**Background**

We are a young company that builds robot cells for machine shops, and our first customers are waiting. One six-axis arm must serve machines that stand in a row, so we need a floor track: a powered carriage that moves the arm along the row. We will sell track and arm as one product, in the middle price range, at 60 a year.

**Goals**

- Carry the arm with its full 210 kg load at 1 m/s, reaching that speed in about 1 s.
- Give at least 6.5 m of travel.
- Return to a taught position within ±0.1 mm.
- If power fails at full speed, stop before the end of the track. If that also fails, the ends must hold the carriage.
- Keep chips off the guides, and let a 100 kg fitter stand on the bed between them.

**Constraints**

- The arm is bought complete. It weighs about 1,140 kg, reaches 2,750 mm and tilts its foot with up to 13 kN m when stretched out at rest. The foot takes eight M20 bolts on a 700 mm circle and two 12 mm pins 690 mm apart. The tool flange is ISO 9409-1-125-6-M10.
- The arm's foot stands no more than 300 mm above the floor, so that it can reach low pallets.
- The track, without the arm's swing, fits a strip of floor 9.6 m by 1.5 m.
- The floor is concrete, with high and low spots of ±10 mm.
- Everything ships in a 20-foot container, 5.9 m long inside. No single lift on site exceeds 1.3 t.
- The arm's cabinet supplies three-phase 400 V and 24 V DC. A fence guards the cell.
- The maker is a steel fabricator with machining. It has no furnace for stress relief, and 60 a year pays for no special tooling.

**Design reasoning**

## What the stretched-out arm does to the track

The moving mass is 1,140 kg of arm, 210 kg of load and about 380 kg of carriage and drive: 1,730 kg, or 17 kN. With guides 800 mm apart, each carries 8.5 kN at rest. The arm's 13 kN m, reaching sideways, adds or removes 13 / 0.8 = 16 kN. One guide is pressed down with 25 kN and the other is pulled up with 8 kN.

With the carriage taken as rigid, the worst runner block sees an estimated 14 kN down, the worst lifted one 7 kN up.

## Choosing guide, drive and bed

| Choice | Taken | Rejected, and why |
|---|---|---|
| Guide | Two size 35 profile rails, six long flanged blocks | Rollers on flat tracks: 8 kN of lift needs a second set underneath |
| Drive | Helical rack, module 3, and pinion | A 63 mm ball screw 7.5 m long whirls at about 290 rpm; at 40 mm lead that is 0.19 m/s |
| | | Toothed belt: 0.1 % of stretch over 7 m is 7 mm |
| Bed | Two welded sections, 5,700 and 2,900 mm | One 8,600 mm piece doesn't fit the container |
| Cable chain | Beside the bed, fixed at mid-travel | Fixed at one end, it needs 3.7 m more chain |

The arm's foot lands at 130 (bed top) + 14 (seat) + 48 (block on its rail) + 23 (spacer) + 30 (carriage) + 24 (pad) = 269 mm.

The pads are needed. The rail covers reach 260 mm, and the foot's connector box overhangs them. The pads leave 5.7 mm over the cover screws.

## A bed that stays straight between its feet

The beams are 100 x 100 x 10 tube, with feet at most 665 mm apart. A 14 kN block at mid-span bends a beam by 14,000 × 665³ / (48 × 210,000 × 4.53 × 10⁶) = 0.09 mm. The 10 mm wall also gives the M10 joint screws a full diameter of thread. Ordinary cross members need threads only for M6 deck screws and have 6 mm walls.

Rails and racks lie against shoulders on welded seats, which are milled and ground after welding. Two splice blocks and two fish plates, all dowelled, join the sections. Each of the 28 feet has an M16 levelling screw, two M12 hold-down studs and ±15 mm of height.

The deck plates are 3 mm S235, which yields at 235 MPa, and a bearer under each cuts the span to 134 mm. A fitter's 1 kN on one heel, 60 mm square, bends the sheet with 1,000 / 4 × (134 − 30) = 26,000 N mm. Spread over an estimated 140 mm, that makes 6 × 26,000 / (140 × 3²) = 124 MPa. At the free edges beside the splice blocks it spreads over about 100 mm and makes 173 MPa. Sheet of 2 mm would see 279 and 390 MPa and dent. Without the bearer, those edges would see about 310 MPa even at 3 mm.

The rack cover is a 4 mm plate welded on a 30 x 20 mm bar, and it reaches 31 mm out from the bar over the rack. The same heel on its edge makes at most 6 × 31,000 / (91 × 4²) = 128 MPa, at a plate's end; 2 mm would see 511. The bar keeps the cover from tipping between its screws, which are up to 922 mm apart. A screw holds it down with 31,000 / 10 = 3,100 N. The cover lies 4 mm above the pinion's teeth, and the deck screws' heads lie 1.7 mm below its retainer.

## Force at the pinion

The pinion has 24 teeth and moves 240 mm a turn, with a pitch radius of 38.2 mm. Behind a 10:1 planetary reducer, 1 m/s needs 2,500 rpm from a 3,000 rpm servo.

- **Available:** 12.7 N m × 10 × 0.9 / 0.0382 m = 2,990 N rated, 8,900 N peak.
- **Needed:** the rotor adds the equivalent of about 670 kg. Reaching 1 m/s in 1 s takes 2,400 kg × 1 m/s² = 2,400 N, which leaves 590 N for friction.
- **Reducer:** the peak is 340 N m against 450 rated. The overhung pinion loads its bearings with an estimated 14 kN of the 15 allowed. This is the drive's tightest margin, too thin for an estimate: the load must be worked out from the maker's bearing positions before release, or the motor's peak limited.

The reducer stands on a plate that slides in slots, and two jack screws set the mesh.

The arm's own axes are bought and are checked against the 210 kg load:

| Axis | Need | Rated |
|---|---|---|
| 1 | No weight to hold, only swinging | 4.0 kN m |
| 2 | About 11 − 6.7 from the spring balancer = 4.3 kN m | 4.9 kN m |
| 3 | 2,060 N × 1.56 m = 3.2 kN m with the hand stretched out and the load centred on the flange, plus an estimated 1.4 for forearm and wrist = 4.6 kN m | 4.9 kN m |
| 4, 5 | Load centre up to 0.58 m from the wrist axis, less the hand's own weight | 1.2 kN m |
| 6 | Load centre up to 0.34 m off the flange's axis | 0.7 kN m |

## Stopping with and without power

A flag on the carriage darkens a fork sensor 300 mm before either stop. The motor's 35 N m spring brake gives about 9.2 kN at the rack, or 3.8 m/s². With 70 ms of delay, the carriage halts in 0.07 + 1 / (2 × 3.8) = 0.20 m.

If the brake fails, a 30 mm pad and a 70 mm buffer take 1,200 J in an estimated 45 mm. Treated as a spring, they push with 2 × 1,200 / 0.045 = 53 kN. Two 10 mm dowels under each stop block bear that push, and three M8 12.9 screws hold the block down.

## Pieces at 60 a year

| Pieces | Material | Process and what it asks |
|---|---|---|
| Beams, members, stringers, bearers | S235 | Sawn stock with square ends; stringers and bearers are vented for welding |
| Rail and rack seats | S235 | Flat bar, milled and ground in the welded bed |
| Lugs, gussets, carriage plate | S235 | Plasma or laser-cut; critical faces cut after welding |
| Spacers and arm pads | S235 | Flat bar, milled on the welded carriage |
| Deck plates | S235, 3 mm | Laser-cut and folded with straight bends |
| Rack covers | S235, 4 mm plate and 30 x 20 mm bar | Laser-cut plate, stitch-welded to sawn and drilled bar |
| Cover strips, trays, end plates, sensor brackets and flag | DC01, 2 and 3 mm | Laser-cut and folded with straight bends |
| Cover, pump and chain brackets | S235, 6 and 10 mm | Laser-cut and folded; threads cut after folding |
| Splice blocks, stop blocks, reducer plate | S235 | Milled from plain blanks |
| Pinion sleeve and retainer | C45 | Turned; the sleeve is broached for the key |
| Floor plates, tray straps, strikers, jack bar | S235 | Sawn bar, drilled and tapped |
| Stop pads and buffers | TPU | Sawn bar, counterbored |

Rails, blocks, racks, pinion, reducer, motor, chain, grease pump, sensors and arm are bought. No made piece needs special tooling.

## Cables and grease

Eight cables run through a 180 mm chain with a 150 mm bend radius, from a connector box on the floor. The thickest is 16 mm, so it bends at more than nine diameters. An electric pump and a seven-outlet distributor feed the six blocks and a felt pinion that greases the rack.

## Building and servicing it

1. Weld the sections, have them stress-relieved outside, dowel them together, machine the seats in one line, then part and paint them.
2. On site, level the sections, dowel and bolt the joint, then anchor the feet.
3. Fit rails, deck, racks and rack covers, and slide on the blocks.
4. Bolt on the carriage, then the stops, and slide the drive into mesh.
5. Fit sensors, covers and chain. Lift the arm on last, because carriage and arm together exceed 1.3 t.

The deck and covers come off with M6 screws. The drive lifts out upwards once it is slid out of mesh.

## Check against the brief

| Target | Verdict |
|---|---|
| 210 kg at 1 m/s, reached in 1 s | Drive: met by calculation, at rated motor torque. Guides: not shown until the worst block's 14 kN is checked against its maker's load rating and life. Arm: with the arm stretched out, the load's centre must stay close to the flange; axis 3 has only 6 % left, on an estimate, so the arm maker's load diagram must confirm it |
| Travel 6.5 m | Met: 7,330 mm, of which the last 300 at each end are run at 250 mm/s |
| ±0.1 mm | To be tested. The mesh has 0.15 mm of backlash, so the controller approaches each taught position from the same side. The arm's swing can still push the standing carriage across that play, so a closer mesh or a rail clamp, which isn't in the model yet, must be settled before release |
| Stop without power | Met by calculation: 0.20 m of 0.30 |
| Ends hold | To be tested; the cushions' stiffness is an estimate. The motor's rotor also has to be stopped through the pinion, with about 53 × 670 / 2,400 = 15 kN. The drive's peak of 8.9 kN already uses most of what the reducer's bearings allow, so such a hit overloads them and the reducer must be inspected. This stays open: it needs softer, longer cushions or stronger bearings |
| Chips | To be tested; the covers are open towards the carriage and end 2 mm short of each rail's inner edge. They must be widened and the open side sealed, for instance with bellows |
| Fitter on the deck | Met by calculation: 1 kN on one heel makes at most 173 MPa in the deck plates and 128 in the rack cover, of 235 |
| Arm's foot and tool flange | Met: eight M20 on 700 mm and two 12 mm pins 690 apart; six M10 on 125 mm |
| Foot height 300 mm | Met: 269, or 284 with the feet raised fully |
| Floor 9.6 x 1.5 m | Met: about 8.72 x 1.34, over the floor plates and the tray |
| Uneven floor ±10 mm | Met: ±15 |
| Container | Met for length: longest piece 5,700. Packing it all with the folded arm is to be tested |
| Lift 1.3 t | Met: the arm, 1,140 kg |
| Supply | Met: 400 V and 24 V; the cabinet needs a seventh servo amplifier, for the track |
| Middle price | Not costed |

Beyond the open points in the table, two weak spots remain. All seats must be ground in one set-up over 8.6 m, which needs a long machine that is not yet found or priced. The chain's upper run carries itself over as much as 3.75 m and may sag by 100 to 200 mm, which is to be tested; the chain's maker must first confirm that span with these cables, or the run needs support rollers.

design.py (build123d, millimetres) builds the pieces and their assembly, and ends with product, the parts list, where each made piece names the folder of its shop programs. Its other words: bodies: what moves as one, the first standing still; joins: how the copies of a body hold; joints: a tree, each at 0 in the pose drawn; stops: copies that meet at the end of a range; loops: pins that close a linkage; couples: gears, screws, belts and cables; followers: pushed along until they touch; cables: drawn only; order: each copy with the way it comes from, and how far; show: about six seconds of the product at work; stands: false if it is held, hung or bolted down; mounted: what a wall, door or bench holds; pushed: stays until it is moved on; part_of: the larger machine; yearly: how many are made in a year; spec: the ratings, loads, sizes and flows of such a product; drives: what moves each axis; tools: tool points with their payload; tolerances: datums, sizes and fits that matter, by piece. Part 1 of 4:

FILE: design.py
"""Robot floor track with a rack-and-pinion carriage, carrying a bought six-axis arm.

x runs across the bed from its centre line, y along it from the near end, z up from the floor.
"""

import math
from collections import namedtuple
from functools import cache

from build123d import *


# Bed: two welded sections of equal bays
BAY, MARGIN = 700, 50
LONG_BAYS, SHORT_BAYS = 8, 4
LONG, SHORT = LONG_BAYS * BAY + 2 * MARGIN, SHORT_BAYS * BAY + 2 * MARGIN
BED = LONG + SHORT
SECTIONS = {"long": (0, LONG), "short": (LONG, SHORT)}  # start, length
RAIL_X = 400
TUBE, TUBE_CORNER = 100, 1.5  # hot-finished to EN 10210, with a corner radius of so many walls
BEAM_WALL, CROSS_WALL = 10, 6
END_LEG = 16  # the end members are angles GB/T 706, whose square heel backs the stop
STRINGER, BEARER, BEARER_X = (120, 60, 6), (60, 40, 3), 205  # width, height and wall of the tubes under rack and deck
BED_BOTTOM = 30
BED_TOP, BED_MID, BED_SIDE = BED_BOTTOM + TUBE, BED_BOTTOM + TUBE / 2, RAIL_X + TUBE / 2
CROSS_L = 2 * RAIL_X - TUBE
# The seats are cut after welding, each with a datum shoulder on its right. They are laid in lengths that the router's table takes
SHOULDER_H = 4
RAIL_SEAT_W, RAIL_SEAT_T, RAIL_SEAT_L = 50, 14, 1440
RACK_SEAT_W, RACK_SEAT_T, RACK_SEAT_JOINTS = 60, 11, (0, 2000, 4000, LONG, 7000, BED)
SPLICE_W, SPLICE_L, SPLICE_T, SPLICE_X = 80, 200, 25, (-303, 80)
SPLICE_HOLES, SPLICE_PINS = ([(x, s * y) for x in (-22, 22) for s in (-1, 1) for y in ys] for ys in ((25, 75), (50,)))
SPLICE_PIN_D, SPLICE_PIN_L = 10, 24
DOWEL_OVER, DOWEL_GRIP = 0.01, 0.02  # hardened dowels are m6; the bed holds them in P7, and what they locate has H7
FISH_L, FISH_W, FISH_T, FISH_HOLE, FISH_Z, FISH_Y, FISH_PIN_Y = 190, 50, 12, 12, 70, (40, 80), (20, 60)
EARTH_Y = 4450

# Feet, under the cover strips
FOOT_PITCH, FOOT_FIRST = 665, 70
FOOT_Y = [FOOT_FIRST + k * FOOT_PITCH for k in range(LONG_BAYS + 1)] + [BED - FOOT_FIRST - k * FOOT_PITCH for k in range(SHORT_BAYS, -1, -1)]
LUG_W, LUG_L, LUG_T, LUG_CORNER, LUG_Z = 80, 140, 20, 8, 40
GUSSET_W, GUSSET_H, GUSSET_T, GUSSET_LAND, GUSSET_Y = 60, 33, 12, 6, 60
FLOOR_W, FLOOR_L, FLOOR_T, FLOOR_X = 100, 260, 15, 495
JACK_X, HOLD_Y, ANCHOR_X, ANCHOR_Y = 492, 38, 517, 105
JACK_L, STUD_L, STUD_TIP = 70, 90, 1  # a foot goes 15 down and 15 up, with the studs' full thread in plate and nut

# Profile rails and long flanged blocks, size 35
RAIL_W, RAIL_H, RAIL_WAIST, RAIL_PITCH, RAIL_SINK, RAIL_CAP_D, RAIL_CAP_T = 34, 29, 25, 80, 12, 14, 3.5
CAP_GRIP = 0.08
RAIL_START, RAIL_L, RAIL_EDGE = 20, 4000, 1
RAIL_END_L = BED - 2 * RAIL_START - 2 * RAIL_L
RAIL_SEAT_SHORT_L = (LONG - RAIL_START) % RAIL_SEAT_L
RAIL_Z = BED_TOP + RAIL_SEAT_T
RAIL_HOLE_Y = [RAIL_START + RAIL_PITCH * (k + 0.5) for k in range((2 * RAIL_L + RAIL_END_L) // RAIL_PITCH)]
BLOCK_H, BLOCK_GAP, BLOCK_W, BLOCK_BODY, BLOCK_FLANGE, BLOCK_L, BLOCK_STEEL_L = 48, 7.5, 100, 68, 18, 138, 106
BLOCK_HOLES = [(x, y) for x in (-41, 41) for y in (-31, 31)]
BLOCK_Y = (110, 745, 1040)  # from the carriage's near edge
NIPPLE_Z, NIPPLE_L = 39, 10

# Helical rack and pinions, module 3
MODULE, PRESSURE_ANGLE, BACKLASH = 3, 20, 0.15
TOOTH_PITCH = 10  # along the rack
HELIX = math.degrees(math.acos(math.pi * MODULE / TOOTH_PITCH))
RACK, RACK_L, RACK_START, RACK_COUNT = 29, 1000, 500, 8
RACK_HOLE_X, RACK_HOLE_BACK, RACK_HOLE_PITCH, RACK_PIN_END, RACK_PIN_D, RACK_SINK, RACK_EDGE = -16, 9, 125, 35, 8, 9, 1
RACK_Z = BED_TOP + RACK_SEAT_T
RACK_BACK_X = RACK_HOLE_X + RACK_HOLE_BACK
PITCH_X = RACK_BACK_X - RACK + MODULE
RACK_Y = [RACK_START + k * RACK_L for k in range(RACK_COUNT)]
RACK_SEAT_HOLE_Y = [RACK_HOLE_PITCH * (k + 0.5) for k in range(round(BED / RACK_HOLE_PITCH))]
RACK_PIN_Y = [y + d for y in RACK_Y for d in (RACK_PIN_END, RACK_L - RACK_PIN_END)]
PINION_TEETH, FELT_TEETH, FELT_W = 24, 18, 24
PINION_R, FELT_R = (n * TOOTH_PITCH / (2 * math.pi) for n in (PINION_TEETH, FELT_TEETH))
PINION_Z, PINION_H, PINION_HUB_D, HUB_FILLET = RACK_Z + 1, 71, 62, 1.5
RETAINER_D, RETAINER_T, SPIGOT_D, SPIGOT_H, SPIGOT_FILLET = 48, 4, 39.8, 7.5, 0.5
SHAFT_D, KEY_W, KEY_H, KEY_L, KEY_SHAFT, KEY_HUB = 40, 12, 8, 70, 5, 3.3  # DIN 6885 A
SHAFT_THREAD, SHAFT_THREAD_L = 16, 36  # centre hole DIN 332-2
KEY_Z = 48  # above the pinion's underside

# Deck and covers
SHEET, SHEET_R = 2, 2
SEAM, SCREW_Y = 0.5, 18  # gap and screw distance, each side of a joint
DECK_T = 3  # bears 1 kN on one heel
DECK_IN, DECK_OUT, DECK_LIP, DECK_LIP_ANGLE, DECK_SCREW_X = 39, 366, 10, 45, (97, 285)
DECK_L, NOTCH_GAP = BAY - 2 * SEAM, 2
LIP_X, LIP_Z = DECK_LIP * math.cos(math.radians(DECK_LIP_ANGLE)), DECK_LIP * math.sin(math.radians(DECK_LIP_ANGLE))
DECK_SECTION = [(DECK_IN - LIP_X, DECK_T / 2 + LIP_Z), (DECK_IN, DECK_T / 2), (DECK_OUT, DECK_T / 2), (DECK_OUT + LIP_X, DECK_T / 2 + LIP_Z)]
DECK_HOLES = [(x, s * (BAY / 2 - SCREW_Y)) for x in DECK_SCREW_X for s in (-1, 1)]
# The rack cover is a plate on a bar, which keeps it from tipping under a heel between its screws
RACK_BAR_W, RACK_BAR_H, RACK_BAR_Z = 20, 30, RACK_Z + SHOULDER_H
RACK_COVER_IN, RACK_COVER_OUT, RACK_COVER_T, RACK_COVER_Z = -34, 20, 4, RACK_BAR_Z + RACK_BAR_H
RACK_COVER_START, RACK_COVER_L, RACK_COVER_SHORT_L, RACK_COVER_SCREW_X = 60, 1880, 960, 7
RACK_COVERS = [(RACK_COVER_START + k * RACK_COVER_L, RACK_COVER_L) for k in range(4)] + [(RACK_COVER_START + 4 * RACK_COVER_L, RACK_COVER_SHORT_L)]
STRIP_IN, STRIP_OUT, STRIP_TOP, SKIRT_BOTTOM = 385, 495, 260, 155
STRIP_SECTION = [(STRIP_IN, STRIP_TOP - SHEET / 2), (STRIP_OUT - SHEET / 2, STRIP_TOP - SHEET / 2), (STRIP_OUT - SHEET / 2, SKIRT_BOTTOM)]
STRIP_SCREW_X, SKIRT_SCREW_Z = (435, 478), (195, 235)
BRACKET_T, BRACKET_W, BRACKET_IN, BRACKET_STEP, BRACKET_BOTTOM, BRACKET_SCREW_Z = 6, 60, 420, 148, 97, 106
BRACKET_TOP, BRACKET_OUT = STRIP_TOP - SHEET, STRIP_OUT - SHEET
BRACKET_SECTION = [(BRACKET_IN, BRACKET_TOP - BRACKET_T / 2), (BRACKET_OUT - BRACKET_T / 2, BRACKET_TOP - BRACKET_T / 2), (BRACKET_OUT - BRACKET_T / 2, BRACKET_STEP),
                   (BED_SIDE + BRACKET_T / 2, BRACKET_STEP), (BED_SIDE + BRACKET_T / 2, BRACKET_BOTTOM)]
END_T, END_BOTTOM, END_NOTCH_Z, END_NOTCH_X, END_SCREW_X, END_SCREW_Z = 3, 45, 141, 348, 157, 78
END_TAB, END_RELIEF = MARGIN - SEAM, 4
SPARE_HOLES = [(x, 30) for x in (-285, 97, 136, 285, 315)]

# Stops. Pad and buffer together take the loaded carriage at full speed, 1200 J, in 45 of squeeze at 55 kN.
# Two dowels bear that push, and each front screw 20 kN of the 35 that it may.
STOP_W, STOP_L, STOP_H, STOP_X, STOP_SINK = 60, 50, 56, -229, 20
STOP_HOLES = [(0, -4), (-19, 13), (19, 13)]
STOP_PINS, STOP_PIN_D, STOP_PIN_L = [(-19, -3), (19, -3)], 10, 30
STOP_Y = MARGIN - STOP_L / 2
PAD_T, PAD_H, PAD_SCREW_X, PAD_SCREW_Z, PAD_FLOOR = 30, 50, 9.5, 28, 6
BUFFER_T, BUFFER_FLOOR, BUFFER_SETBACK = 70, 20, 20  # under the carriage
STRIKER_L, STRIKER_Z = 100, 138

# Carriage
CARRIAGE_Y = 7010
CARRIAGE_W, CARRIAGE_L, CARRIAGE_T, CARRIAGE_SINK = 920, 1150, 30, 11
SPACER_W, SPACER_L, SPACER_T, SPACER_LIP = 110, 200, 23, 5
SPACER_PLAY = 0.5  # beside the right-hand blocks; the left-hand ones are set against their lips
CARRIAGE_Z = RAIL_Z + BLOCK_H + SPACER_T
CARRIAGE_TOP = CARRIAGE_Z + CARRIAGE_T
NEAREST = MARGIN + PAD_T - BUFFER_SETBACK
TRAVEL = (NEAREST - CARRIAGE_Y, BED - NEAREST - CARRIAGE_L - CARRIAGE_Y)
CARRIAGE_SPARE_X, CARRIAGE_SPARE_Y = 335, 21
ARM_Y, ARM_PAD_R, ARM_PAD_ANGLE, ARM_BOLT_Y = 425, 345, 43, 61
ARM_PAD_W, ARM_PAD_L, ARM_PAD_T = 100, 200, 24
ARM_DOWEL_D, ARM_DOWEL_DEPTH = 12, 22
# A round dowel places the arm, and a diamond pin in the opposite pad only clocks it. The pin's shank is p6, and its lands stand across the line to the dowel
DIAMOND_OVER, DIAMOND_HEAD_D, DIAMOND_LAND, DIAMOND_FLANK_ANGLE = 0.02, 11.9, 2.5, 30
DRIVE_X, DRIVE_Y, DRIVE_OPENING = PITCH_X - PINION_R, 990, 110
DRIVE_PLATE_W, DRIVE_PLATE_L, DRIVE_PLATE_T = 215, 250, 20
DRIVE_SEAT_W, DRIVE_SEAT_L, DRIVE_SEAT_R, DRIVE_SEAT_DEPTH = 240, 254, 9, 3  # milled parallel to the spacers
DRIVE_Z = CARRIAGE_TOP - DRIVE_SEAT_DEPTH
DRIVE_SLOTS, DRIVE_SLOT_W, DRIVE_SLOT_L = [(x, y) for x in (-85, 85) for y in (-108, 108)], 13.5, 21
JACK_BAR, JACK_BAR_L, JACK_BAR_X, JACK_SCREW_Y, JACK_MOUNT_Y, JACK_SCREW_Z, JACK_SCREW_L = 25, 120, -205, 22, 47, 11, 50
FELT_X, FELT_Y, FELT_OPENING = PITCH_X - FELT_R, 810, 78
FELT_Z, FELT_AXLE_D = RACK_Z + 3, 17
HOLDER_W, HOLDER_L, HOLDER_T, HOLDER_SCREW_X = 130, 90, 6, 52

# Planetary reducer, 142 frame, and servo motors; behind the arm
REDUCER_RATIO, REDUCER_FLANGE, REDUCER_PILOT, REDUCER_PCD, REDUCER_D, REDUCER_H = 10, 142, 130, 165, 140, 180
ADAPTER, ADAPTER_H, HUB_D, HUB_H, CARRIER_D, CARRIER_H, SHOULDER_D = 190, 50, 60, 85, 110, 88, 55
REDUCER_Z = DRIVE_Z + DRIVE_PLATE_T
SHOULDER_Z, SHAFT_L = -30, 82  # the shoulder from its flange, the shaft's length from the shoulder
SLEEVE_L, SLEEVE_BORE = REDUCER_Z + SHOULDER_Z - PINION_Z - PINION_H, SHAFT_D + 0.1
COLLAR_D, COLLAR_H, COLLAR_SCREW, KEY_HOLE_D = 80, 34, (-27.5, 10, 68), 16  # the input's clamping hub
Servo = namedtuple("Servo", "frame length pilot pcd hole shaft shaft_l rotor")
TRACK_SERVO = Servo(180, 280, 114.3, 200, 13.5, 35, 79, 100)
BIG_SERVO = Servo(200, 280, 114.3, 215, 13.5, 35, 79, 110)
SMALL_SERVO = Servo(120, 285, 80, 135, 9, 28, 75, 70)

# Lubrication
LINE_D, LINE_PITCH, PUMP_CABLE_D = 4, 12, 7
PUMP_X, PUMP_Y, PUMP_Z, PUMP_BASE, PUMP_BASE_H, PUMP_D, PUMP_H = -348, 1090, 304, 100, 72, 104, 178
PUMP_HOLES = [(x, y) for x in (-25, 25) for y in (-35, 35)]
PUMP_BRACKET_T, PUMP_BRACKET_W, PUMP_FOOT_X = 6, 100, -255
PUMP_BRACKET_SECTION = [(-240, CARRIAGE_TOP + PUMP_BRACKET_T / 2), (-290, CARRIAGE_TOP + PUMP_BRACKET_T / 2), (-290, PUMP_Z - PUMP_BRACKET_T / 2), (-398, PUMP_Z - PUMP_BRACKET_T / 2)]
PUMP_FOOT_Y = (-35, 0)
DISTRIBUTOR_X, DISTRIBUTOR_Y, DISTRIBUTOR_W, DISTRIBUTOR_L, DISTRIBUTOR_H, DISTRIBUTOR_SCREW_Y = -305, 865, 30, 120, 28, 52
OUTLET_Y, OUTLET_Z, OUTLET_L = [LINE_PITCH * k for k in range(-3, 4)], 18, 10
TUBE_SLOT_X, TUBE_SLOT_W, TUBE_SLOT_L = -248, 40, 104

# Clips and clamps for tubes and cables
CLIP_T, CLIP_W, CLIP_TAB = 1, 12, 8
TUBE_LANE_X, TUBE_CLIP_Y, TRIPLE_CLIP_X = 300, (340, 520, 700), (-195, -20, 210)
PUMP_CABLE_Y, PUMP_CLIP_X = 860, (-185, 65)
CABLE_CLAMP_X, CABLE_CLAMP_Y, CABLE_CLAMP_W, CABLE_CLAMP_H, CABLE_CLAMP_HOLE_X = 168, 900, 70, 30, 18

# Fork sensors and their flag
SENSOR_X, SENSOR_Z, SENSOR_W, SENSOR_T, SENSOR_H, SENSOR_SCREW_X, SENSOR_SLOT = 473, 160, 26, 7, 27, 9.5, 5
SENSOR_BRACKET_X, SENSOR_BRACKET_Y, SENSOR_BRACKET_OUT, SENSOR_LEG_TOP, SENSOR_TOP = BED_SIDE + BRACKET_T + SHEET / 2, 45, 490, 135, 168
SENSOR_BRACKET_SECTION = [(SENSOR_BRACKET_X, -BRACKET_W / 2), (SENSOR_BRACKET_X, SENSOR_BRACKET_Y), (SENSOR_BRACKET_OUT, SENSOR_BRACKET_Y)]
SENSOR_SET, SENSOR_EAR_W, SENSOR_RELIEF = 3, 34, 4  # each fork slides on its bracket's flat ear and is centred on the flag
SENSOR_Y = [station + SENSOR_BRACKET_Y + (SHEET + SENSOR_T) / 2 for station in (MARGIN + BAY, BED - MARGIN - BAY)]
# The flag darkens a sensor so far before either stop, and until the buffers are squeezed. 1730 kg and the rotor halt in 205 from 1 m/s and in 275 from
# the motor's top speed, with 35 N m of brake after 70 ms
FLAG_LEAD = 300
FLAG_FROM, FLAG_TO = SENSOR_Y[0] - NEAREST - FLAG_LEAD, SENSOR_Y[1] - (BED - NEAREST - CARRIAGE_L) + FLAG_LEAD  # from the carriage's near edge
FLAG_L, FLAG_TAB, FLAG_SCREW_X, FLAG_SCREW_Y, FLAG_SET, FLAG_NOTCH_X = FLAG_TO - FLAG_FROM, 190, 432, (25, 165), 3, 460
FLAG_SECTION = [(420, CARRIAGE_Z - SHEET / 2), (SENSOR_X, CARRIAGE_Z - SHEET / 2), (SENSOR_X, 176)]

# Cable chain and tray
CHAIN_X, CHAIN_W, CHAIN_H, CHAIN_PITCH, CHAIN_R, CHAIN_LINKS = 665, 180, 60, 100, 150, 43
CHAIN_SIDE, CHAIN_EYE_R, CHAIN_PIN_R, CHAIN_BAR_W, CHAIN_BAR_T, CHAIN_PLAY, CHAIN_PIN_PLAY = 12, 22, 8, 25, 6, 0.3, 0.1
CHAIN_BEND = 2 * math.degrees(math.asin(CHAIN_PITCH / 2 / CHAIN_R))
STRAP_W, STRAP_L, STRAP_T, STRAP_FLOOR_X = 224, 80, 8, 60
STRAP_HOLES = [(x, y) for x in (-101, 101) for y in (-SCREW_Y, SCREW_Y)]
TRAY_COUNT, TRAY_L, TRAY_W, TRAY_H, TRAY_ANGLE = 4, 1100, 228, 55, 75
TRAY_FLARE = (TRAY_H - SHEET / 2) / math.tan(math.radians(TRAY_ANGLE))
TRAY_SECTION = [(-TRAY_W / 2 - TRAY_FLARE, TRAY_H), (-TRAY_W / 2, SHEET / 2), (TRAY_W / 2, SHEET / 2), (TRAY_W / 2 + TRAY_FLARE, TRAY_H)]
TRAY_Y, TRAY_Z = [BED - k * TRAY_L for k in range(TRAY_COUNT, 0, -1)], STRAP_T + SHEET
CHAIN_LOW, CHAIN_HIGH = TRAY_Z + CHAIN_H / 2, TRAY_Z + CHAIN_H / 2 + 2 * CHAIN_R
# Place across the chain and diameter: encoder, track motor, pump, arm motors 1, 2 and 3, wrist motors, arm signals
CHAIN_CABLES = [(-68, 9), (-50, 14), (-33, PUMP_CABLE_D), (-16, 14), (4, 14), (24, 14), (45, 16), (67, 16)]
CHAIN_MOVING_Y = 900  # from the carriage's near edge
CHAIN_FIXED_Y = CARRIAGE_Y + CHAIN_MOVING_Y + sum(TRAVEL) / 2  # at mid-travel
CHAIN_END_Y, CHAIN_END_T = 60, 4  # pivot to the middle of the end's screws; its flange
BOX_Y, BOX_W, BOX_L, BOX_H = 4300, CHAIN_W, 140, 95
STRAP_Y = [BOX_Y, CHAIN_FIXED_Y - CHAIN_END_Y] + [y + TRAY_L for y in TRAY_Y]
TOW_T, TOW_W, TOW_Y = 10, 80, CHAIN_MOVING_Y - CHAIN_END_Y
TOW_TOP = CHAIN_HIGH - CHAIN_H / 2
TOW_SECTION = [(250, CARRIAGE_TOP + TOW_T / 2), (365, CARRIAGE_TOP + TOW_T / 2), (365, TOW_TOP - TOW_T / 2), (CHAIN_X + STRAP_W / 2, TOW_TOP - TOW_T / 2)]
TOW_HOLES = [(x, y) for x in (268, 325) for y in (-22, 22)]

ARM_Z = CARRIAGE_TOP + ARM_PAD_T
SHOULDER_OUT, SHOULDER_UP, UPPER_ARM, ELBOW_OFFSET, FOREARM, HAND = 300, 750, 1140, 230, 1290, 250
UPPER_ARM_RISE, FOREARM_FALL = 36, 21
TRUNNION, BALANCER_Y, CRANK, ROD_Z, ROD_L = (300, 730), -105, 170, 78, 420
MOTOR_1 = (20, 150, 480)
MOTOR_2_Y, MOTOR_3_Y = 190, 110
WRIST_MOTORS = {4: (-170, 0, ELBOW_OFFSET + 122), 5: (-130, -62, ELBOW_OFFSET), 6: (-130, 62, ELBOW_OFFSET)}
WRIST_FACE, FLANGE_T = -1047, 18
Gearing = namedtuple("Gearing", "case carrier length bore")  # radii and length of the cycloidal reducers
GEARING = {1: Gearing(200, 167, 125, 50), 2: Gearing(185, 150, 100, 15.5), 3: Gearing(155, 122, 135, 15.5), 4: Gearing(93, 70, 80, 30.5), 5: Gearing(111, 80, 55, 22.5),
           6: Gearing(82, 58, 62, 8.5)}
BEVEL_CUPS, CUP_WALL = {5: (45, 13), 6: (24, 8)}, 4  # radius and depth of the room for the bevels in a reducer's back
RANGES, OVERRUN = {1: (-180, 180), 2: (-2, 134), 3: (-2, 165)}, 2
RATIOS = {1: 185, 2: 210, 3: 210, 4: 140, 5: 140, 6: 92}
SPUR_STAGES = {4: (-242, 30, 30, 25), 5: (-205, 20, 22, 17), 6: (-180, 20, 14, 0)}  # gear's x, pinion's radius, the shaft's radius and bore
HAND_GEARS = [(0, 36), (-83, 46.5), (-156, 26)]  # height and radius
MESH = 0.5  # gap between the gears of a bought unit, drawn without teeth

# Upper arm: rows of x, y0, y1, z0, z1 and corner radius
UPPER_ARM_ROWS = [(-125, -120, -20, -225, 165, 26), (-50, -168, -20, -235, 192, 28), (20, -183, -20, -226, 206, 32), (90, -188, -21, -172, 212, 37), (170, -190, -23, -112, 214, 42),
                  (300, -196, -38, -74, 213, 45), (470, -212, -66, -50, 202, 48), (650, -232, -100, -37, 191, 48), (820, -258, -128, -42, 187, 45), (980, -286, -140, -88, 187, 38),
                  (1120, -296, -142, -152, 172, 30)]
UPPER_ARM_WALL = 14

# Fasteners: head diameter or width across flats, head height, key
CAP_HEADS = {3: (5.5, 3, 2.5), 5: (8.5, 5, 4), 6: (10, 6, 5), 8: (13, 8, 6), 10: (16, 10, 8), 12: (18, 12, 10), 20: (30, 20, 17)}
HEX_HEADS = {10: (16, 6.4), 16: (24, 10)}
SUNK_HEADS = {6: (13.44, 3.72, 4), 16: (33.6, 8.8, 10)}
CLEAR = {3: 3.4, 5: 5.5, 6: 6.6, 8: 9, 10: 11, 12: 13.5, 16: 17.5, 20: 22}
COUNTERBORE = {6: 11, 8: 15, 10: 18}
PITCH = {3: 0.5, 5: 0.8, 6: 1, 8: 1.25, 10: 1.5, 12: 1.75, 16: 2, 20: 2.5}
CAP_SCREWS = {"Splice screw": (10, 25), "Fish plate screw": (10, 25), "Rail screw": (8, 30), "Rack screw": (8, 30), "End plate screw": (6, 12), "Stop screw": (8, 50),
              "Pad screw, thread lock": (6, 16), "Buffer screw, thread lock": (6, 30), "Sensor screw": (3, 12), "Carriage screw": (10, 55), "Arm bolt": (20, 50),
              "Reducer plate screw": (12, 45), "Reducer screw": (10, 25), "Motor screw": (12, 40), "Jack bar screw": (8, 40),
              "Holder screw": (6, 16), "Distributor screw": (6, 40), "Collar screw": (8, 30), "Earth screw": (8, 12), "Cable clamp screw": (6, 40),
              "Pump bracket screw, thread lock": (6, 16), "Pump screw, thread lock": (6, 16), "Chain bracket screw, thread lock": (8, 30)}
BUTTON_SCREWS = {"Deck screw": 10, "Rack cover screw": 40, "Bracket screw": 16, "Strip screw": 8, "Tab screw": 10, "Tray screw": 8, "Fixed end screw": 12,
                 "Moving end screw, thread lock": 12, "Flag screw, thread lock": 12, "Clip screw, thread lock": 12}
RETAINER_SCREW_L, DOWEL_L, WASHER_T, LEAD_IN = 40, 40, 2.5, 0.8
POINT = math.tan(math.radians(118 / 2))  # a twist drill's

UP, DOWN = (0, 0, 1), (0, 0, -1)
ON = (Align.CENTER, Align.CENTER, Align.MIN)
UNDER = (Align.CENTER, Align.CENTER, Align.MAX)
HANDS, SIDES = ("right", "left"), (Rot(0, 0, 0), Rot(0, 0, 180))

Bore = namedtuple("Bore", "at along d depth kind", defaults=["drilled"])  # kind: drilled, reamed, tapped (through) or blind (tapped so deep)


def cut_bores(bores):
    """Cuts the holes into the part that is being built; a blind thread has three pitches of core hole and the drill's point under it."""
    for d, depth, kind in sorted({b[2:] for b in bores}):
        planes = [Plane(b.at, z_dir=b.along) for b in bores if b[2:] == (d, depth, kind)]
        with Locations(*planes):
            Cylinder(d / 2, depth, align=ON, mode=Mode.SUBTRACT)
        if kind == "blind":
            core, end = (d - PITCH[d]) / 2, depth + 3 * PITCH[d]
            with Locations(*planes):
                Cylinder(core, end, align=ON, mode=Mode.SUBTRACT)
            with Locations(*[p.offset(end) for p in planes]):
                Cone(core, 0, core / POINT, align=ON, mode=Mode.SUBTRACT)


def outline(corners):
    """A closed outline through (u, v) or (u, v, radius)."""
    with BuildSketch() as sketch:
        Polygon(*[c[:2] for c in corners], align=None)
        for u, v, radius in [c for c in corners if len(c) == 3]:
            fillet(sketch.vertices().sort_by_distance((u, v, 0))[0], radius)
    return sketch.sketch


def folded(line, t, r):
    """The section of sheet t thick, folded along this middle line with the inside radius r."""
    ways = [(Vector(b) - Vector(a)).normalized() for a, b in zip(line, line[1:])]
    faces = []
    for side in (1, -1):
        face = []
        for point, a, b in zip(line, ways[:1] + ways, ways + ways[-1:]):
            mitre = Vector(-a.Y - b.Y, a.X + b.X) / (1 + a.dot(b))
            corner, turn = Vector(point) + mitre * (side * t / 2), a.cross(b).Z * side
            face.append((corner.X, corner.Y) if abs(turn) < 1e-9 else (corner.X, corner.Y, r if turn > 0 else r + t))
        faces.append(face)
    return outline(faces[1] + faces[0][::-1])


def across(y):
    """The plane of a cross-section at y: its coordinates are x and z, and it faces -y."""
    return Plane.XZ.offset(-y)


def stations(length):
    """Where a section's cross members and cover brackets lie, from its near end."""
    return list(range(MARGIN, length, BAY))


def square(pcd):
    """Four holes on the diagonals of a square flange."""
    a = pcd / 2 / math.sqrt(2)
    return [(x, y) for x in (-a, a) for y in (-a, a)]


def clip_reach(d):
    """From a clip's screw to the middle of its first line."""
    return CLIP_TAB + (CLIP_T + d) / 2


def within(ys, start, end):
    """Those of these places that lie between start and end, from the middle."""
    return [y - (start + end) / 2 for y in ys if start < y < end]


# ---- Bed


def box_tube(plane, width, height, wall, length):
    with BuildPart() as tube:
        with BuildSketch(plane):
            RectangleRounded(width, height, TUBE_CORNER * wall)
            RectangleRounded(width - 2 * wall, height - 2 * wall, (TUBE_CORNER - 1) * wall, mode=Mode.SUBTRACT)
        extrude(amount=length / 2, both=True)
    return tube.part


def beam_bores(length, splice):
    """Holes in a beam's outer side; splice is the end (1: +y) that meets the other section."""
    side = lambda y, z, d, kind="tapped": Bore((TUBE / 2, y, z - BED_MID), (-1, 0, 0), d, BEAM_WALL, kind)
    brackets = [side(y + d - length / 2, BRACKET_SCREW_Z, 6) for y in stations(length) for d in (-SCREW_Y, SCREW_Y)]
    earth = [side(EARTH_Y - LONG / 2, BED_MID, 8)] * (length == LONG and splice > 0)
    fish = [side(splice * (length / 2 - y), FISH_Z, d, kind) for ys, d, kind in ((FISH_Y, 10, "tapped"), (FISH_PIN_Y, SPLICE_PIN_D - DOWEL_GRIP, "reamed")) for y in ys]
    return brackets + earth + fish


def beam(length, splice):
    with BuildPart() as part:
        add(box_tube(Plane.XZ, TUBE, TUBE, BEAM_WALL, length))
        cut_bores(beam_bores(length, splice))
    return part.part


def make_long_right_beam():
    return beam(LONG, 1)


def make_long_left_beam():
    return beam(LONG, -1)


def make_short_right_beam():
    return beam(SHORT, -1)


def make_short_left_beam():
    return beam(SHORT, 1)


def cross_bores(way=0):
    """Holes of a cross member; one at the splice has its bay on the side given by way."""
    top = lambda x, y, d, kind="tapped": Bore((x, y, TUBE / 2), DOWN, d, BEAM_WALL if way else CROSS_WALL, kind)
    deck = [(s * x, w * SCREW_Y) for s in (-1, 1) for x in DECK_SCREW_X for w in ([way] if way else [-1, 1])]
    if not way:
        return [top(x, y, 6) for x, y in deck]
    blocks = [top(c + x, way * (y - MARGIN), d, kind) for c in SPLICE_X for holes, d, kind in ((SPLICE_HOLES, 10, "tapped"), (SPLICE_PINS, SPLICE_PIN_D - DOWEL_GRIP, "reamed"))
              for x, y in holes if y > 0]
    return blocks + [top(x, y, 6) for x, y in deck if all(abs(x - c) > SPLICE_W / 2 for c in SPLICE_X)]


def cross_member(way):
    with BuildPart() as part:
        add(box_tube(Plane.YZ, TUBE, TUBE, BEAM_WALL if way else CROSS_WALL, CROSS_L))
        cut_bores(cross_bores(way))
    return part.part


def make_cross_member():
    return cross_member(0)


def make_long_splice_member():
    return cross_member(-1)


def make_short_splice_member():
    return cross_member(1)


def end_bores(hand):
    """Holes of an end member, which is drawn upside down with its heel on the x axis; the near one's x is reversed (hand -1)."""
    top = lambda x, y, d, kind="tapped": Bore((hand * x, y, 0), UP, d, END_LEG, kind)
    deck = [top(s * x, MARGIN + SCREW_Y, 6) for s in (-1, 1) for x in DECK_SCREW_X]
    stop = [top(STOP_X + x, STOP_Y + y, 8) for x, y in STOP_HOLES] + [top(STOP_X + x, STOP_Y + y, STOP_PIN_D - DOWEL_GRIP, "reamed") for x, y in STOP_PINS]
    plate = [Bore((s * END_SCREW_X, 0, BED_TOP - END_SCREW_Z), (0, 1, 0), 6, END_LEG, "tapped") for s in (-1, 1)]
    return deck + stop + plate + [top(x, y, 6) for x, y in SPARE_HOLES]


def end_member(hand):
    with BuildPart() as part:
        with BuildSketch(Plane.YZ):
            Rectangle(TUBE, END_LEG, align=Align.MIN)
            Rectangle(END_LEG, TUBE, align=Align.MIN)
        extrude(amount=CROSS_L / 2, both=True)
        cut_bores(end_bores(hand))
    return part.part


def make_near_end_member():
    return end_member(-1)


def make_far_end_member():
    return end_member(1)


def vent(height, wall):
    return [Bore((0, 0, -height / 2), UP, 6, wall)]


def bay_tube(width, height, wall):
    with BuildPart() as part:
        add(box_tube(Plane.XZ, width, height, wall, BAY - TUBE))
        cut_bores(vent(height, wall))
    return part.part


def make_stringer():
    return bay_tube(*STRINGER)


def make_deck_bearer():
    return bay_tube(*BEARER)


def rail_seat_bores(length):
    return [Bore((0, RAIL_PITCH * (k + 0.5) - length / 2, RAIL_SEAT_T), DOWN, 8, RAIL_SEAT_T, "tapped") for k in range(length // RAIL_PITCH)]


def rack_cover_holes(length):
    return [SCREW_Y, length - SCREW_Y] + [length / 2] * (length == RACK_COVER_L)


RACK_COVER_SCREW_Y = [start + y for start, length in RACK_COVERS for y in rack_cover_holes(length)]
RACK_SEATS = dict(enumerate(zip(RACK_SEAT_JOINTS, RACK_SEAT_JOINTS[1:]), 1))  # start, end


def rack_seat_bores(number):
    rows = [(RACK_HOLE_X, RACK_SEAT_HOLE_Y, RACK_SEAT_T, 8, "tapped"), (RACK_HOLE_X, RACK_PIN_Y, RACK_SEAT_T, RACK_PIN_D - DOWEL_GRIP, "reamed"),
            (RACK_COVER_SCREW_X, RACK_COVER_SCREW_Y, RACK_SEAT_T + SHOULDER_H, 6, "tapped")]
    return [Bore((x, y, top), DOWN, d, top, kind) for x, ys, top, d, kind in rows for y in within(ys, *RACK_SEATS[number])]


def seat(width, thickness, datum, length, bores):
    """A bar with a land so thick, and a shoulder from x = datum on."""
    with BuildPart() as part:
        Box(width, length, thickness + SHOULDER_H, align=ON)
        with Locations((datum, 0, thickness)):
            Box(width, length, SHOULDER_H, align=(Align.MAX, Align.CENTER, Align.MIN), mode=Mode.SUBTRACT)
        cut_bores(bores)
    return part.part


def make_long_rail_seat():
    return seat(RAIL_SEAT_W, RAIL_SEAT_T, RAIL_W / 2, RAIL_SEAT_L, rail_seat_bores(RAIL_SEAT_L))


def make_short_rail_seat():
    return seat(RAIL_SEAT_W, RAIL_SEAT_T, RAIL_W / 2, RAIL_SEAT_SHORT_L, rail_seat_bores(RAIL_SEAT_SHORT_L))


def rack_seat(number):
    start, end = RACK_SEATS[number]
    return seat(RACK_SEAT_W, RACK_SEAT_T, RACK_BACK_X, end - start, rack_seat_bores(number))


def make_rack_seat_1():
    return rack_seat(1)


def make_rack_seat_2():
    return rack_seat(2)


def make_rack_seat_3():
    return rack_seat(3)


def make_rack_seat_4():
    return rack_seat(4)


def make_rack_seat_5():
    return rack_seat(5)


LUG_OUTLINE = [(0, -LUG_L / 2), (LUG_W - LUG_CORNER, -LUG_L / 2), (LUG_W, LUG_CORNER - LUG_L / 2), (LUG_W, LUG_L / 2 - LUG_CORNER), (LUG_W - LUG_CORNER, LUG_L / 2), (0, LUG_L / 2)]
LUG_BORES = [Bore((JACK_X - BED_SIDE, 0, LUG_T), DOWN, 16, LUG_T, "tapped")] + [Bore((JACK_X - BED_SIDE, y, LUG_T), DOWN, 14, LUG_T) for y in (-HOLD_Y, HOLD_Y)]


def make_foot_lug():
    with BuildPart() as part:
        extrude(outline(LUG_OUTLINE), LUG_T)
        cut_bores(LUG_BORES)
    return part.part


def make_foot_gusset():
    with BuildPart() as part:
        with BuildSketch():
            Polygon((0, 0), (GUSSET_W, 0), (GUSSET_W, GUSSET_LAND), (GUSSET_LAND, GUSSET_H), (0, GUSSET_H), align=None)
        extrude(amount=GUSSET_T)
    return part.part


FLOOR_BORES = ([Bore((JACK_X - FLOOR_X, y, FLOOR_T), DOWN, 12, FLOOR_T, "tapped") for y in (-HOLD_Y, HOLD_Y)]
               + [Bore((ANCHOR_X - FLOOR_X, y, FLOOR_T), DOWN, 14, FLOOR_T) for y in (-ANCHOR_Y, ANCHOR_Y)])


def make_floor_plate():
    with BuildPart() as part:
        Box(FLOOR_W, FLOOR_L, FLOOR_T, align=ON)
        cut_bores(FLOOR_BORES)
    return part.part


SPLICE_SINK = 10.5


def make_splice_block():
    with BuildPart() as part:
        Box(SPLICE_W, SPLICE_L, SPLICE_T, align=ON)
        with Locations(*[(x, y, SPLICE_T) for x, y in SPLICE_HOLES]):
            CounterBoreHole(CLEAR[10] / 2, COUNTERBORE[10] / 2, SPLICE_SINK)
        with Locations(*[(x, y, SPLICE_T) for x, y in SPLICE_PINS]):
            CounterBoreHole(SPLICE_PIN_D / 2, COUNTERBORE[10] / 2, SPLICE_SINK)
    return part.part


FISH_PIN_BORES = [Bore((s * y, 0, FISH_T), DOWN, SPLICE_PIN_D, FISH_T, "reamed") for s in (-1, 1) for y in FISH_PIN_Y]


def fish_outline():
    with BuildSketch() as sketch:
        RectangleRounded(FISH_L, FISH_W, 6)
        with Locations(*[(s * y, 0) for s in (-1, 1) for y in FISH_Y]):
            Circle(FISH_HOLE / 2, mode=Mode.SUBTRACT)
    return sketch.sketch


def make_fish_plate():
    with BuildPart() as part:
        extrude(fish_outline(), FISH_T)
        cut_bores(FISH_PIN_BORES)
    return part.part


# ---- Deck and covers


def deck_notch(side, end):
    """x0, x1, y0, y1 of the room for a splice block, in a plate that lies on that side (1: right) with the splice at that end (1: far)."""
    x, y = abs(SPLICE_X[side > 0]), side * end * (BAY / 2 + MARGIN)
    w, l = SPLICE_W / 2 + NOTCH_GAP, SPLICE_L / 2 + NOTCH_GAP
    return (x - w if x - w > DECK_IN else 0), x + w, y - l, y + l


def deck_holes(notch=None):
    return [(x, y) for x, y in DECK_HOLES if not (notch and notch[0] < x < notch[1] and notch[2] < y < notch[3])]


def deck_plate(notch=None):
    with BuildPart() as part:
        extrude(Plane.XZ * folded(DECK_SECTION, DECK_T, DECK_T), DECK_L / 2, both=True)
        with Locations(*deck_holes(notch)):
            Hole(CLEAR[6] / 2)
        if notch:
            x0, x1, y0, y1 = notch
            with Locations((x0, y0)):
                Box(x1 - x0, y1 - y0, 2 * DECK_LIP, align=Align.MIN, mode=Mode.SUBTRACT)
    return part.part


def make_deck_plate():
    return deck_plate()


def make_near_right_splice_deck():
    return deck_plate(deck_notch(1, 1))


def make_near_left_splice_deck():
    return deck_plate(deck_notch(-1, 1))


def make_far_right_splice_deck():
    return deck_plate(deck_notch(1, -1))


def make_far_left_splice_deck():
    return deck_plate(deck_notch(-1, -1))


def rack_flat(start, width, thickness, length):
    """A rack cover's plate or bar from x = start on, with the holes for its screws."""
    with BuildPart() as part:
        with Locations((start, SEAM, 0)):
            Box(width, length - 2 * SEAM, thickness, align=Align.MIN)
        cut_bores([Bore((RACK_COVER_SCREW_X, y, 0), UP, CLEAR[6], thickness) for y in rack_cover_holes(length)])
    return part.part


def rack_cover(length):
    return rack_flat(RACK_COVER_IN, RACK_COVER_OUT - RACK_COVER_IN, RACK_COVER_T, length)


def rack_cover_bar(length):
    return rack_flat(RACK_COVER_SCREW_X - RACK_BAR_W / 2, RACK_BAR_W, RACK_BAR_H, length)


def make_rack_cover():
    return rack_cover(RACK_COVER_L)


def make_short_rack_cover():
    return rack_cover(RACK_COVER_SHORT_L)


def make_rack_cover_bar():
    return rack_cover_bar(RACK_COVER_L)


def make_short_rack_cover_bar():
    return rack_cover_bar(RACK_COVER_SHORT_L)


def strip_screw_y(span):
    """Screw rows of a strip that spans so far between the middles of its end brackets."""
    ends = span / 2 - SCREW_Y
    return [-ends, ends] + [-SCREW_Y, SCREW_Y] * (span > BAY)


def cover_bores(ys, d, depth, kind="drilled", top=STRIP_TOP, side=STRIP_OUT):
    return ([Bore((x, y, top), DOWN, d, depth, kind) for x in STRIP_SCREW_X for y in ys]
            + [Bore((side, y, z), (-1, 0, 0), d, depth, kind) for z in SKIRT_SCREW_Z for y in ys])


def cover_strip(span):
    with BuildPart() as part:
        extrude(Plane.XZ * folded(STRIP_SECTION, SHEET, SHEET_R), span / 2 - SEAM, both=True)
        cut_bores(cover_bores(strip_screw_y(span), 7, SHEET))
    return part.part


def make_cover_strip():
    return cover_strip(2 * BAY)


def make_splice_strip():
    return cover_strip(2 * MARGIN)


BRACKET_TAPS = cover_bores((-SCREW_Y, SCREW_Y), 6, BRACKET_T, "tapped", BRACKET_TOP, BRACKET_OUT)
BRACKET_HOLES = [Bore((BED_SIDE + BRACKET_T, y, BRACKET_SCREW_Z), (-1, 0, 0), 7, BRACKET_T) for y in (-SCREW_Y, SCREW_Y)]


def make_cover_bracket():
    with BuildPart() as part:
        extrude(Plane.XZ * folded(BRACKET_SECTION, BRACKET_T, BRACKET_T), BRACKET_W / 2, both=True)
        cut_bores(BRACKET_TAPS + BRACKET_HOLES)
    return part.part


# Where the end plate's tabs leave its face, and half of that face from the outer end of its lower edge
END_FOLD_X, END_FOLD_Z = BRACKET_OUT - END_T, BRACKET_TOP - END_T
END_TAB_X, END_TAB_Z = END_FOLD_X - END_RELIEF, END_FOLD_Z - END_RELIEF
END_FACE = [(STRIP_OUT, END_BOTTOM), (STRIP_OUT, SKIRT_BOTTOM - 3 * END_RELIEF), (END_FOLD_X - END_RELIEF, SKIRT_BOTTOM - 3 * END_RELIEF), (END_FOLD_X - END_RELIEF, SKIRT_BOTTOM),
            (END_FOLD_X, SKIRT_BOTTOM), (END_FOLD_X, END_TAB_Z), (END_TAB_X, END_TAB_Z), (END_TAB_X, END_FOLD_Z), (STRIP_IN, END_FOLD_Z), (END_NOTCH_X, END_NOTCH_Z)]
END_HOLES = [(x, END_SCREW_Z) for x in (-END_SCREW_X, END_SCREW_X)]


def make_end_plate():
    with BuildPart() as part:
        with BuildSketch(Plane.XZ):
            Polygon(*END_FACE, *[(-x, z) for x, z in END_FACE[::-1]], align=None)
            with Locations(*END_HOLES):
                Circle(7 / 2, mode=Mode.SUBTRACT)
        extrude(amount=END_T)
        with BuildPart(mode=Mode.PRIVATE) as tabs:
            top, side = BRACKET_TOP + END_T / 2, BRACKET_OUT + END_T / 2
            extrude(Plane.YZ.offset(STRIP_IN) * folded([(-END_T / 2, END_TAB_Z), (-END_T / 2, top), (END_TAB, top)], END_T, END_T), END_TAB_X - STRIP_IN)
            extrude(Plane.XY.offset(SKIRT_BOTTOM) * folded([(END_TAB_X, -END_T / 2), (side, -END_T / 2), (side, END_TAB)], END_T, END_T), END_TAB_Z - SKIRT_BOTTOM)
            cut_bores(cover_bores([MARGIN - SCREW_Y], 7, END_T, top=BRACKET_TOP + END_T, side=BRACKET_OUT + END_T))
        add([tabs.part, tabs.part.mirror(Plane.YZ)])
    return part.part


# ---- Stops

STOP_TAP_DEPTH, STOP_RELIEF_DEPTH, STOP_PIN_DEPTH = 15, 28, 18


def make_stop_block():
    with BuildPart() as part:
        Box(STOP_W, STOP_L, STOP_H, align=ON)
        with Locations(*[(x, y, STOP_H) for x, y in STOP_HOLES]):
            CounterBoreHole(CLEAR[8] / 2, COUNTERBORE[8] / 2, STOP_SINK)
        for x in (-PAD_SCREW_X, PAD_SCREW_X):
            cut_bores([Bore((x, STOP_L / 2, PAD_SCREW_Z), (0, -1, 0), 6, STOP_TAP_DEPTH, "tapped"), Bore((x, STOP_L / 2, PAD_SCREW_Z), (0, -1, 0), 5, STOP_L),
                       Bore((x, -STOP_L / 2, PAD_SCREW_Z), (0, 1, 0), CLEAR[6], STOP_RELIEF_DEPTH)])
            with Locations(Plane((x, STOP_RELIEF_DEPTH - STOP_L / 2, PAD_SCREW_Z), z_dir=(0, 1, 0))):
                Cone(CLEAR[6] / 2, 0, CLEAR[6] / 2 / POINT, align=ON, mode=Mode.SUBTRACT)
        with Locations(*STOP_PINS):
            Cylinder(STOP_PIN_D / 2, STOP_PIN_DEPTH, align=ON, mode=Mode.SUBTRACT)
            with Locations((0, 0, STOP_PIN_DEPTH)):
                Cone(STOP_PIN_D / 2, 0, STOP_PIN_D / 2 / POINT, align=ON, mode=Mode.SUBTRACT)
    return part.part


PAD_HOLES = [(x, STOP_H - PAD_H / 2 - PAD_SCREW_Z) for x in (-PAD_SCREW_X, PAD_SCREW_X)]


def cushion(thickness, floor):
    """Its screws sit so deep that nothing meets their heads at half its thickness."""
    with BuildPart() as part:
        Box(STOP_W, PAD_H, thickness, align=ON)
        with Locations(*[(x, y, thickness) for x, y in PAD_HOLES]):
            CounterBoreHole(CLEAR[6] / 2, COUNTERBORE[6] / 2, thickness - floor)
    return part.part


def make_stop_pad():
    return cushion(PAD_T, PAD_FLOOR)


def make_striker_buffer():
    return cushion(BUFFER_T, BUFFER_FLOOR)


STRIKER_H = CARRIAGE_Z - STRIKER_Z
STRIKER_TAPS = [Bore((x, STRIKER_L / 2, PAD_H / 2 - y), (0, -1, 0), 6, STOP_TAP_DEPTH, "blind") for x, y in PAD_HOLES]


def make_striker():
    with BuildPart() as part:
        Box(STOP_W, STRIKER_L, STRIKER_H, align=ON)
        cut_bores(STRIKER_TAPS)
    return part.part


# ---- Carriage

STRIKER_Y = BUFFER_SETBACK + BUFFER_T + STRIKER_L / 2
CARRIAGE_BLOCK_HOLES = [(s * RAIL_X + x, b + y) for s in (-1, 1) for b in BLOCK_Y for x, y in BLOCK_HOLES]
CARRIAGE_SPARE_HOLES = [(s * CARRIAGE_SPARE_X, BLOCK_Y[0] + y) for s in (-1, 1) for y in (-CARRIAGE_SPARE_Y, CARRIAGE_SPARE_Y)]
FLAG_HOLES = [(FLAG_SCREW_X, FLAG_FROM + y) for y in FLAG_SCREW_Y]
DRIVE_HOLES = [(DRIVE_X + x, DRIVE_Y + y) for x, y in DRIVE_SLOTS]
JACK_HOLES = [(JACK_BAR_X, DRIVE_Y + y) for y in (-JACK_MOUNT_Y, JACK_MOUNT_Y)]
TOW_FOOT_HOLES = [(x, TOW_Y + y) for x, y in TOW_HOLES]
HOLDER_HOLES = [(FELT_X + x, FELT_Y) for x in (-HOLDER_SCREW_X, HOLDER_SCREW_X)]
PUMP_FOOT_HOLES = [(PUMP_FOOT_X, PUMP_Y + y) for y in PUMP_FOOT_Y]
DISTRIBUTOR_HOLES = [(DISTRIBUTOR_X, DISTRIBUTOR_Y + y) for y in (-DISTRIBUTOR_SCREW_Y, DISTRIBUTOR_SCREW_Y)]
TUBE_CLIP_HOLES = [(s * (TUBE_LANE_X - clip_reach(LINE_D)), y) for s in (1, -1) for y in TUBE_CLIP_Y]
TRIPLE_CLIP_HOLES = [(x, DISTRIBUTOR_Y + OUTLET_Y[4] - clip_reach(LINE_D)) for x in TRIPLE_CLIP_X]
PUMP_CLIP_HOLES = [(x, PUMP_CABLE_Y - clip_reach(PUMP_CABLE_D)) for x in PUMP_CLIP_X]
CARRIAGE_TOP_TAPS = [Bore((x, y, CARRIAGE_T), DOWN, d, depth, kind) for holes, d, depth, kind in (
    (DRIVE_HOLES, 12, CARRIAGE_T, "tapped"), (TOW_FOOT_HOLES, 8, CARRIAGE_T, "tapped"), (JACK_HOLES, 8, 18, "blind"),
    (HOLDER_HOLES + PUMP_FOOT_HOLES + DISTRIBUTOR_HOLES + PUMP_CLIP_HOLES + CARRIAGE_SPARE_HOLES + [(CABLE_CLAMP_X, CABLE_CLAMP_Y)], 6, 14, "blind")) for x, y in holes]
CARRIAGE_UNDER_TAPS = [Bore((x, y, 0), UP, 6, 14, "blind") for x, y in FLAG_HOLES + TUBE_CLIP_HOLES + TRIPLE_CLIP_HOLES]

def carriage_outline():
    with BuildSketch() as sketch:
        Rectangle(CARRIAGE_W, CARRIAGE_L, align=(Align.CENTER, Align.MIN))
        with Locations((DRIVE_X, DRIVE_Y)):
            Circle(DRIVE_OPENING / 2, mode=Mode.SUBTRACT)
        with Locations((FELT_X, FELT_Y)):
            Circle(FELT_OPENING / 2, mode=Mode.SUBTRACT)
        with Locations((TUBE_SLOT_X, DISTRIBUTOR_Y)):
            SlotOverall(TUBE_SLOT_L, TUBE_SLOT_W, rotation=90, mode=Mode.SUBTRACT)
    return sketch.sketch


def make_carriage_plate():
    with BuildPart() as part:
        extrude(carriage_outline(), CARRIAGE_T)
        with Locations(*[(x, y, CARRIAGE_T) for x, y in CARRIAGE_BLOCK_HOLES]):
            CounterBoreHole(CLEAR[10] / 2, COUNTERBORE[10] / 2, CARRIAGE_SINK)
        with BuildSketch(Plane.XY.offset(CARRIAGE_T)), Locations((DRIVE_X, DRIVE_Y)):
            RectangleRounded(DRIVE_SEAT_W, DRIVE_SEAT_L, DRIVE_SEAT_R)
        extrude(amount=-DRIVE_SEAT_DEPTH, mode=Mode.SUBTRACT)
        cut_bores(CARRIAGE_TOP_TAPS + CARRIAGE_UNDER_TAPS)
    return part.part


ARM_PAD_BORES = [Bore((0, y, ARM_PAD_T), DOWN, 20, ARM_PAD_T, "tapped") for y in (-ARM_BOLT_Y, ARM_BOLT_Y)] + [Bore((0, 0, ARM_PAD_T), DOWN, ARM_DOWEL_D, ARM_PAD_T, "reamed")]


def make_arm_pad():
    with BuildPart() as part:
        Box(ARM_PAD_W, ARM_PAD_L, ARM_PAD_T, align=ON)
        cut_bores(ARM_PAD_BORES)
    return part.part


SPACER_BORES = [Bore((x, y, SPACER_T), DOWN, CLEAR[10], SPACER_T) for x, y in BLOCK_HOLES]


def spacer(play):
    """Lies on a runner block at z = 0, with a lip down its inner side."""
    lip = BLOCK_W / 2 + play
    with BuildPart() as part:
        with BuildSketch(Plane.XZ):
            Polygon((-BLOCK_W / 2, 0), (lip, 0), (lip, LEAD_IN - SPACER_LIP), (lip + LEAD_IN, -SPACER_LIP), (SPACER_W - BLOCK_W / 2, -SPACER_LIP), (SPACER_W - BLOCK_W / 2, SPACER_T),
                    (-BLOCK_W / 2, SPACER_T), align=None)
        extrude(amount=SPACER_L / 2, both=True)
        cut_bores(SPACER_BORES)
    return part.part


def make_datum_spacer():
    return spacer(0)


def make_block_spacer():
    return spacer(SPACER_PLAY)


DRIVE_PLATE_SINK = 11


def make_reducer_plate():
    with BuildPart() as part:
        with BuildSketch():
            Rectangle(DRIVE_PLATE_W, DRIVE_PLATE_L)
            Circle(REDUCER_PILOT / 2, mode=Mode.SUBTRACT)  # H7 register for the 142 frame's pilot
            with Locations(*DRIVE_SLOTS):
                SlotOverall(DRIVE_SLOT_L, DRIVE_SLOT_W, mode=Mode.SUBTRACT)
        extrude(amount=DRIVE_PLATE_T)
        chamfer(part.edges().filter_by(GeomType.CIRCLE).group_by(Axis.Z)[-1].sort_by(SortBy.RADIUS)[-1], LEAD_IN)
        with Locations(*[Plane((x, y, 0), z_dir=DOWN) for x, y in square(REDUCER_PCD)]):
            CounterBoreHole(CLEAR[10] / 2, COUNTERBORE[10] / 2, DRIVE_PLATE_SINK)
    return part.part


JACK_BAR_BORES = ([Bore((0, y, JACK_BAR), DOWN, CLEAR[8], JACK_BAR) for y in (-JACK_MOUNT_Y, JACK_MOUNT_Y)]
                  + [Bore((-JACK_BAR / 2, y, JACK_SCREW_Z), (1, 0, 0), 10, JACK_BAR, "tapped") for y in (-JACK_SCREW_Y, JACK_SCREW_Y)])


def make_jack_bar():
    with BuildPart() as part:
        Box(JACK_BAR, JACK_BAR_L, JACK_BAR, align=ON)
        cut_bores(JACK_BAR_BORES)
    return part.part


TRANSVERSE_ANGLE = math.atan(math.tan(math.radians(PRESSURE_ANGLE)) / math.cos(math.radians(HELIX)))


def helical_teeth(teeth, bottom, width, backlash):
    """Right-handed involute teeth from z = 0 up, for a wheel that stands at the height bottom: level with the rack's middle, a tooth points along +x."""
    pitch = teeth * TOOTH_PITCH / (2 * math.pi)
    base, tip, root = pitch * math.cos(TRANSVERSE_ANGLE), pitch + MODULE, pitch - 1.25 * MODULE
    involute = lambda r: math.tan(a := math.acos(min(base / r, 1))) - a
    half = lambda r: (TOOTH_PITCH / 2 - backlash) / (2 * pitch) + involute(pitch) - involute(r)
    twist = math.tan(math.radians(HELIX)) / pitch
    radii = [max(base, root) + (tip - max(base, root)) * (k / 5) ** 1.5 for k in range(6)]
    with BuildSketch() as section:
        with BuildLine():
            for k in range(teeth):
                middle = 2 * math.pi * k / teeth + twist * (bottom - RACK_Z - RACK / 2)
                at = lambda r, a: (r * math.cos(middle + a), r * math.sin(middle + a))
                for side in (-1, 1):
                    Spline(*[at(r, side * half(r)) for r in radii])
                    if base > root:
                        Line(at(root, side * half(base)), at(base, side * half(base)))
                ThreePointArc(at(tip, -half(tip)), at(tip, 0), at(tip, half(tip)))
                ThreePointArc(at(root, half(root)), at(root, math.pi / teeth), at(root, 2 * math.pi / teeth - half(root)))
        make_face()
    return Solid.extrude_linear_with_rotation(section.face(), (0, 0, 0), (0, 0, width), math.degrees(twist * width))


def make_pinion():
    with BuildPart() as part:
        add(helical_teeth(PINION_TEETH, PINION_Z, RACK, BACKLASH))
        with Locations((0, 0, RACK)):
            Cylinder(PINION_HUB_D / 2, PINION_H - RACK, align=ON)
        fillet(part.edges().filter_by(lambda e: e.geom_type == GeomType.CIRCLE and abs(e.radius - PINION_HUB_D / 2) < 0.01).sort_by(Axis.Z)[0], HUB_FILLET)
        Hole(SHAFT_D / 2)  # H6 on the reducer's shaft
        chamfer(part.edges().filter_by(lambda e: e.geom_type == GeomType.CIRCLE and abs(e.radius - SHAFT_D / 2) < 0.01), LEAD_IN)
        Box(SHAFT_D / 2 + KEY_HUB, KEY_W, PINION_H, align=(Align.MIN, Align.CENTER, Align.MIN), mode=Mode.SUBTRACT)
    return part.part


SLEEVE_KEYWAY = 14  # passes over the key


def make_pinion_sleeve():
    with BuildPart() as part:
        Cylinder(SHOULDER_D / 2, SLEEVE_L, align=ON)
        Hole(SLEEVE_BORE / 2)
        chamfer(part.edges().filter_by(GeomType.CIRCLE), LEAD_IN)
        Box(SHAFT_D / 2 + KEY_HUB, SLEEVE_KEYWAY, SLEEVE_L, align=(Align.MIN, Align.CENTER, Align.MIN), mode=Mode.SUBTRACT)
    return part.part


def make_pinion_retainer():
    """Its flange bears on the pinion at z = 0; the spigot reaches into the bore, to 0.5 from the shaft's end."""
    with BuildPart() as part:
        revolve(Plane.XZ * outline([(0, -SPIGOT_H), (SPIGOT_D / 2, -SPIGOT_H), (SPIGOT_D / 2, 0, SPIGOT_FILLET), (RETAINER_D / 2, 0), (RETAINER_D / 2, RETAINER_T), (0, RETAINER_T)]), Axis.Z)
        rims = part.edges().filter_by(GeomType.CIRCLE).sort_by(Axis.Z)
        chamfer([rims[0], rims[-1]], LEAD_IN)
        with Locations((0, 0, RETAINER_T)):
            CounterSinkHole(CLEAR[SHAFT_THREAD] / 2, SUNK_HEADS[SHAFT_THREAD][0] / 2, counter_sink_angle=90)
    return part.part


def make_felt_holder():
    with BuildPart() as part:
        with BuildSketch():
            RectangleRounded(HOLDER_W, HOLDER_L, 8)
            Circle(CLEAR[10] / 2, mode=Mode.SUBTRACT)
            with GridLocations(2 * HOLDER_SCREW_X, 0, 2, 1):
                Circle(7 / 2, mode=Mode.SUBTRACT)
        extrude(amount=HOLDER_T)
    return part.part
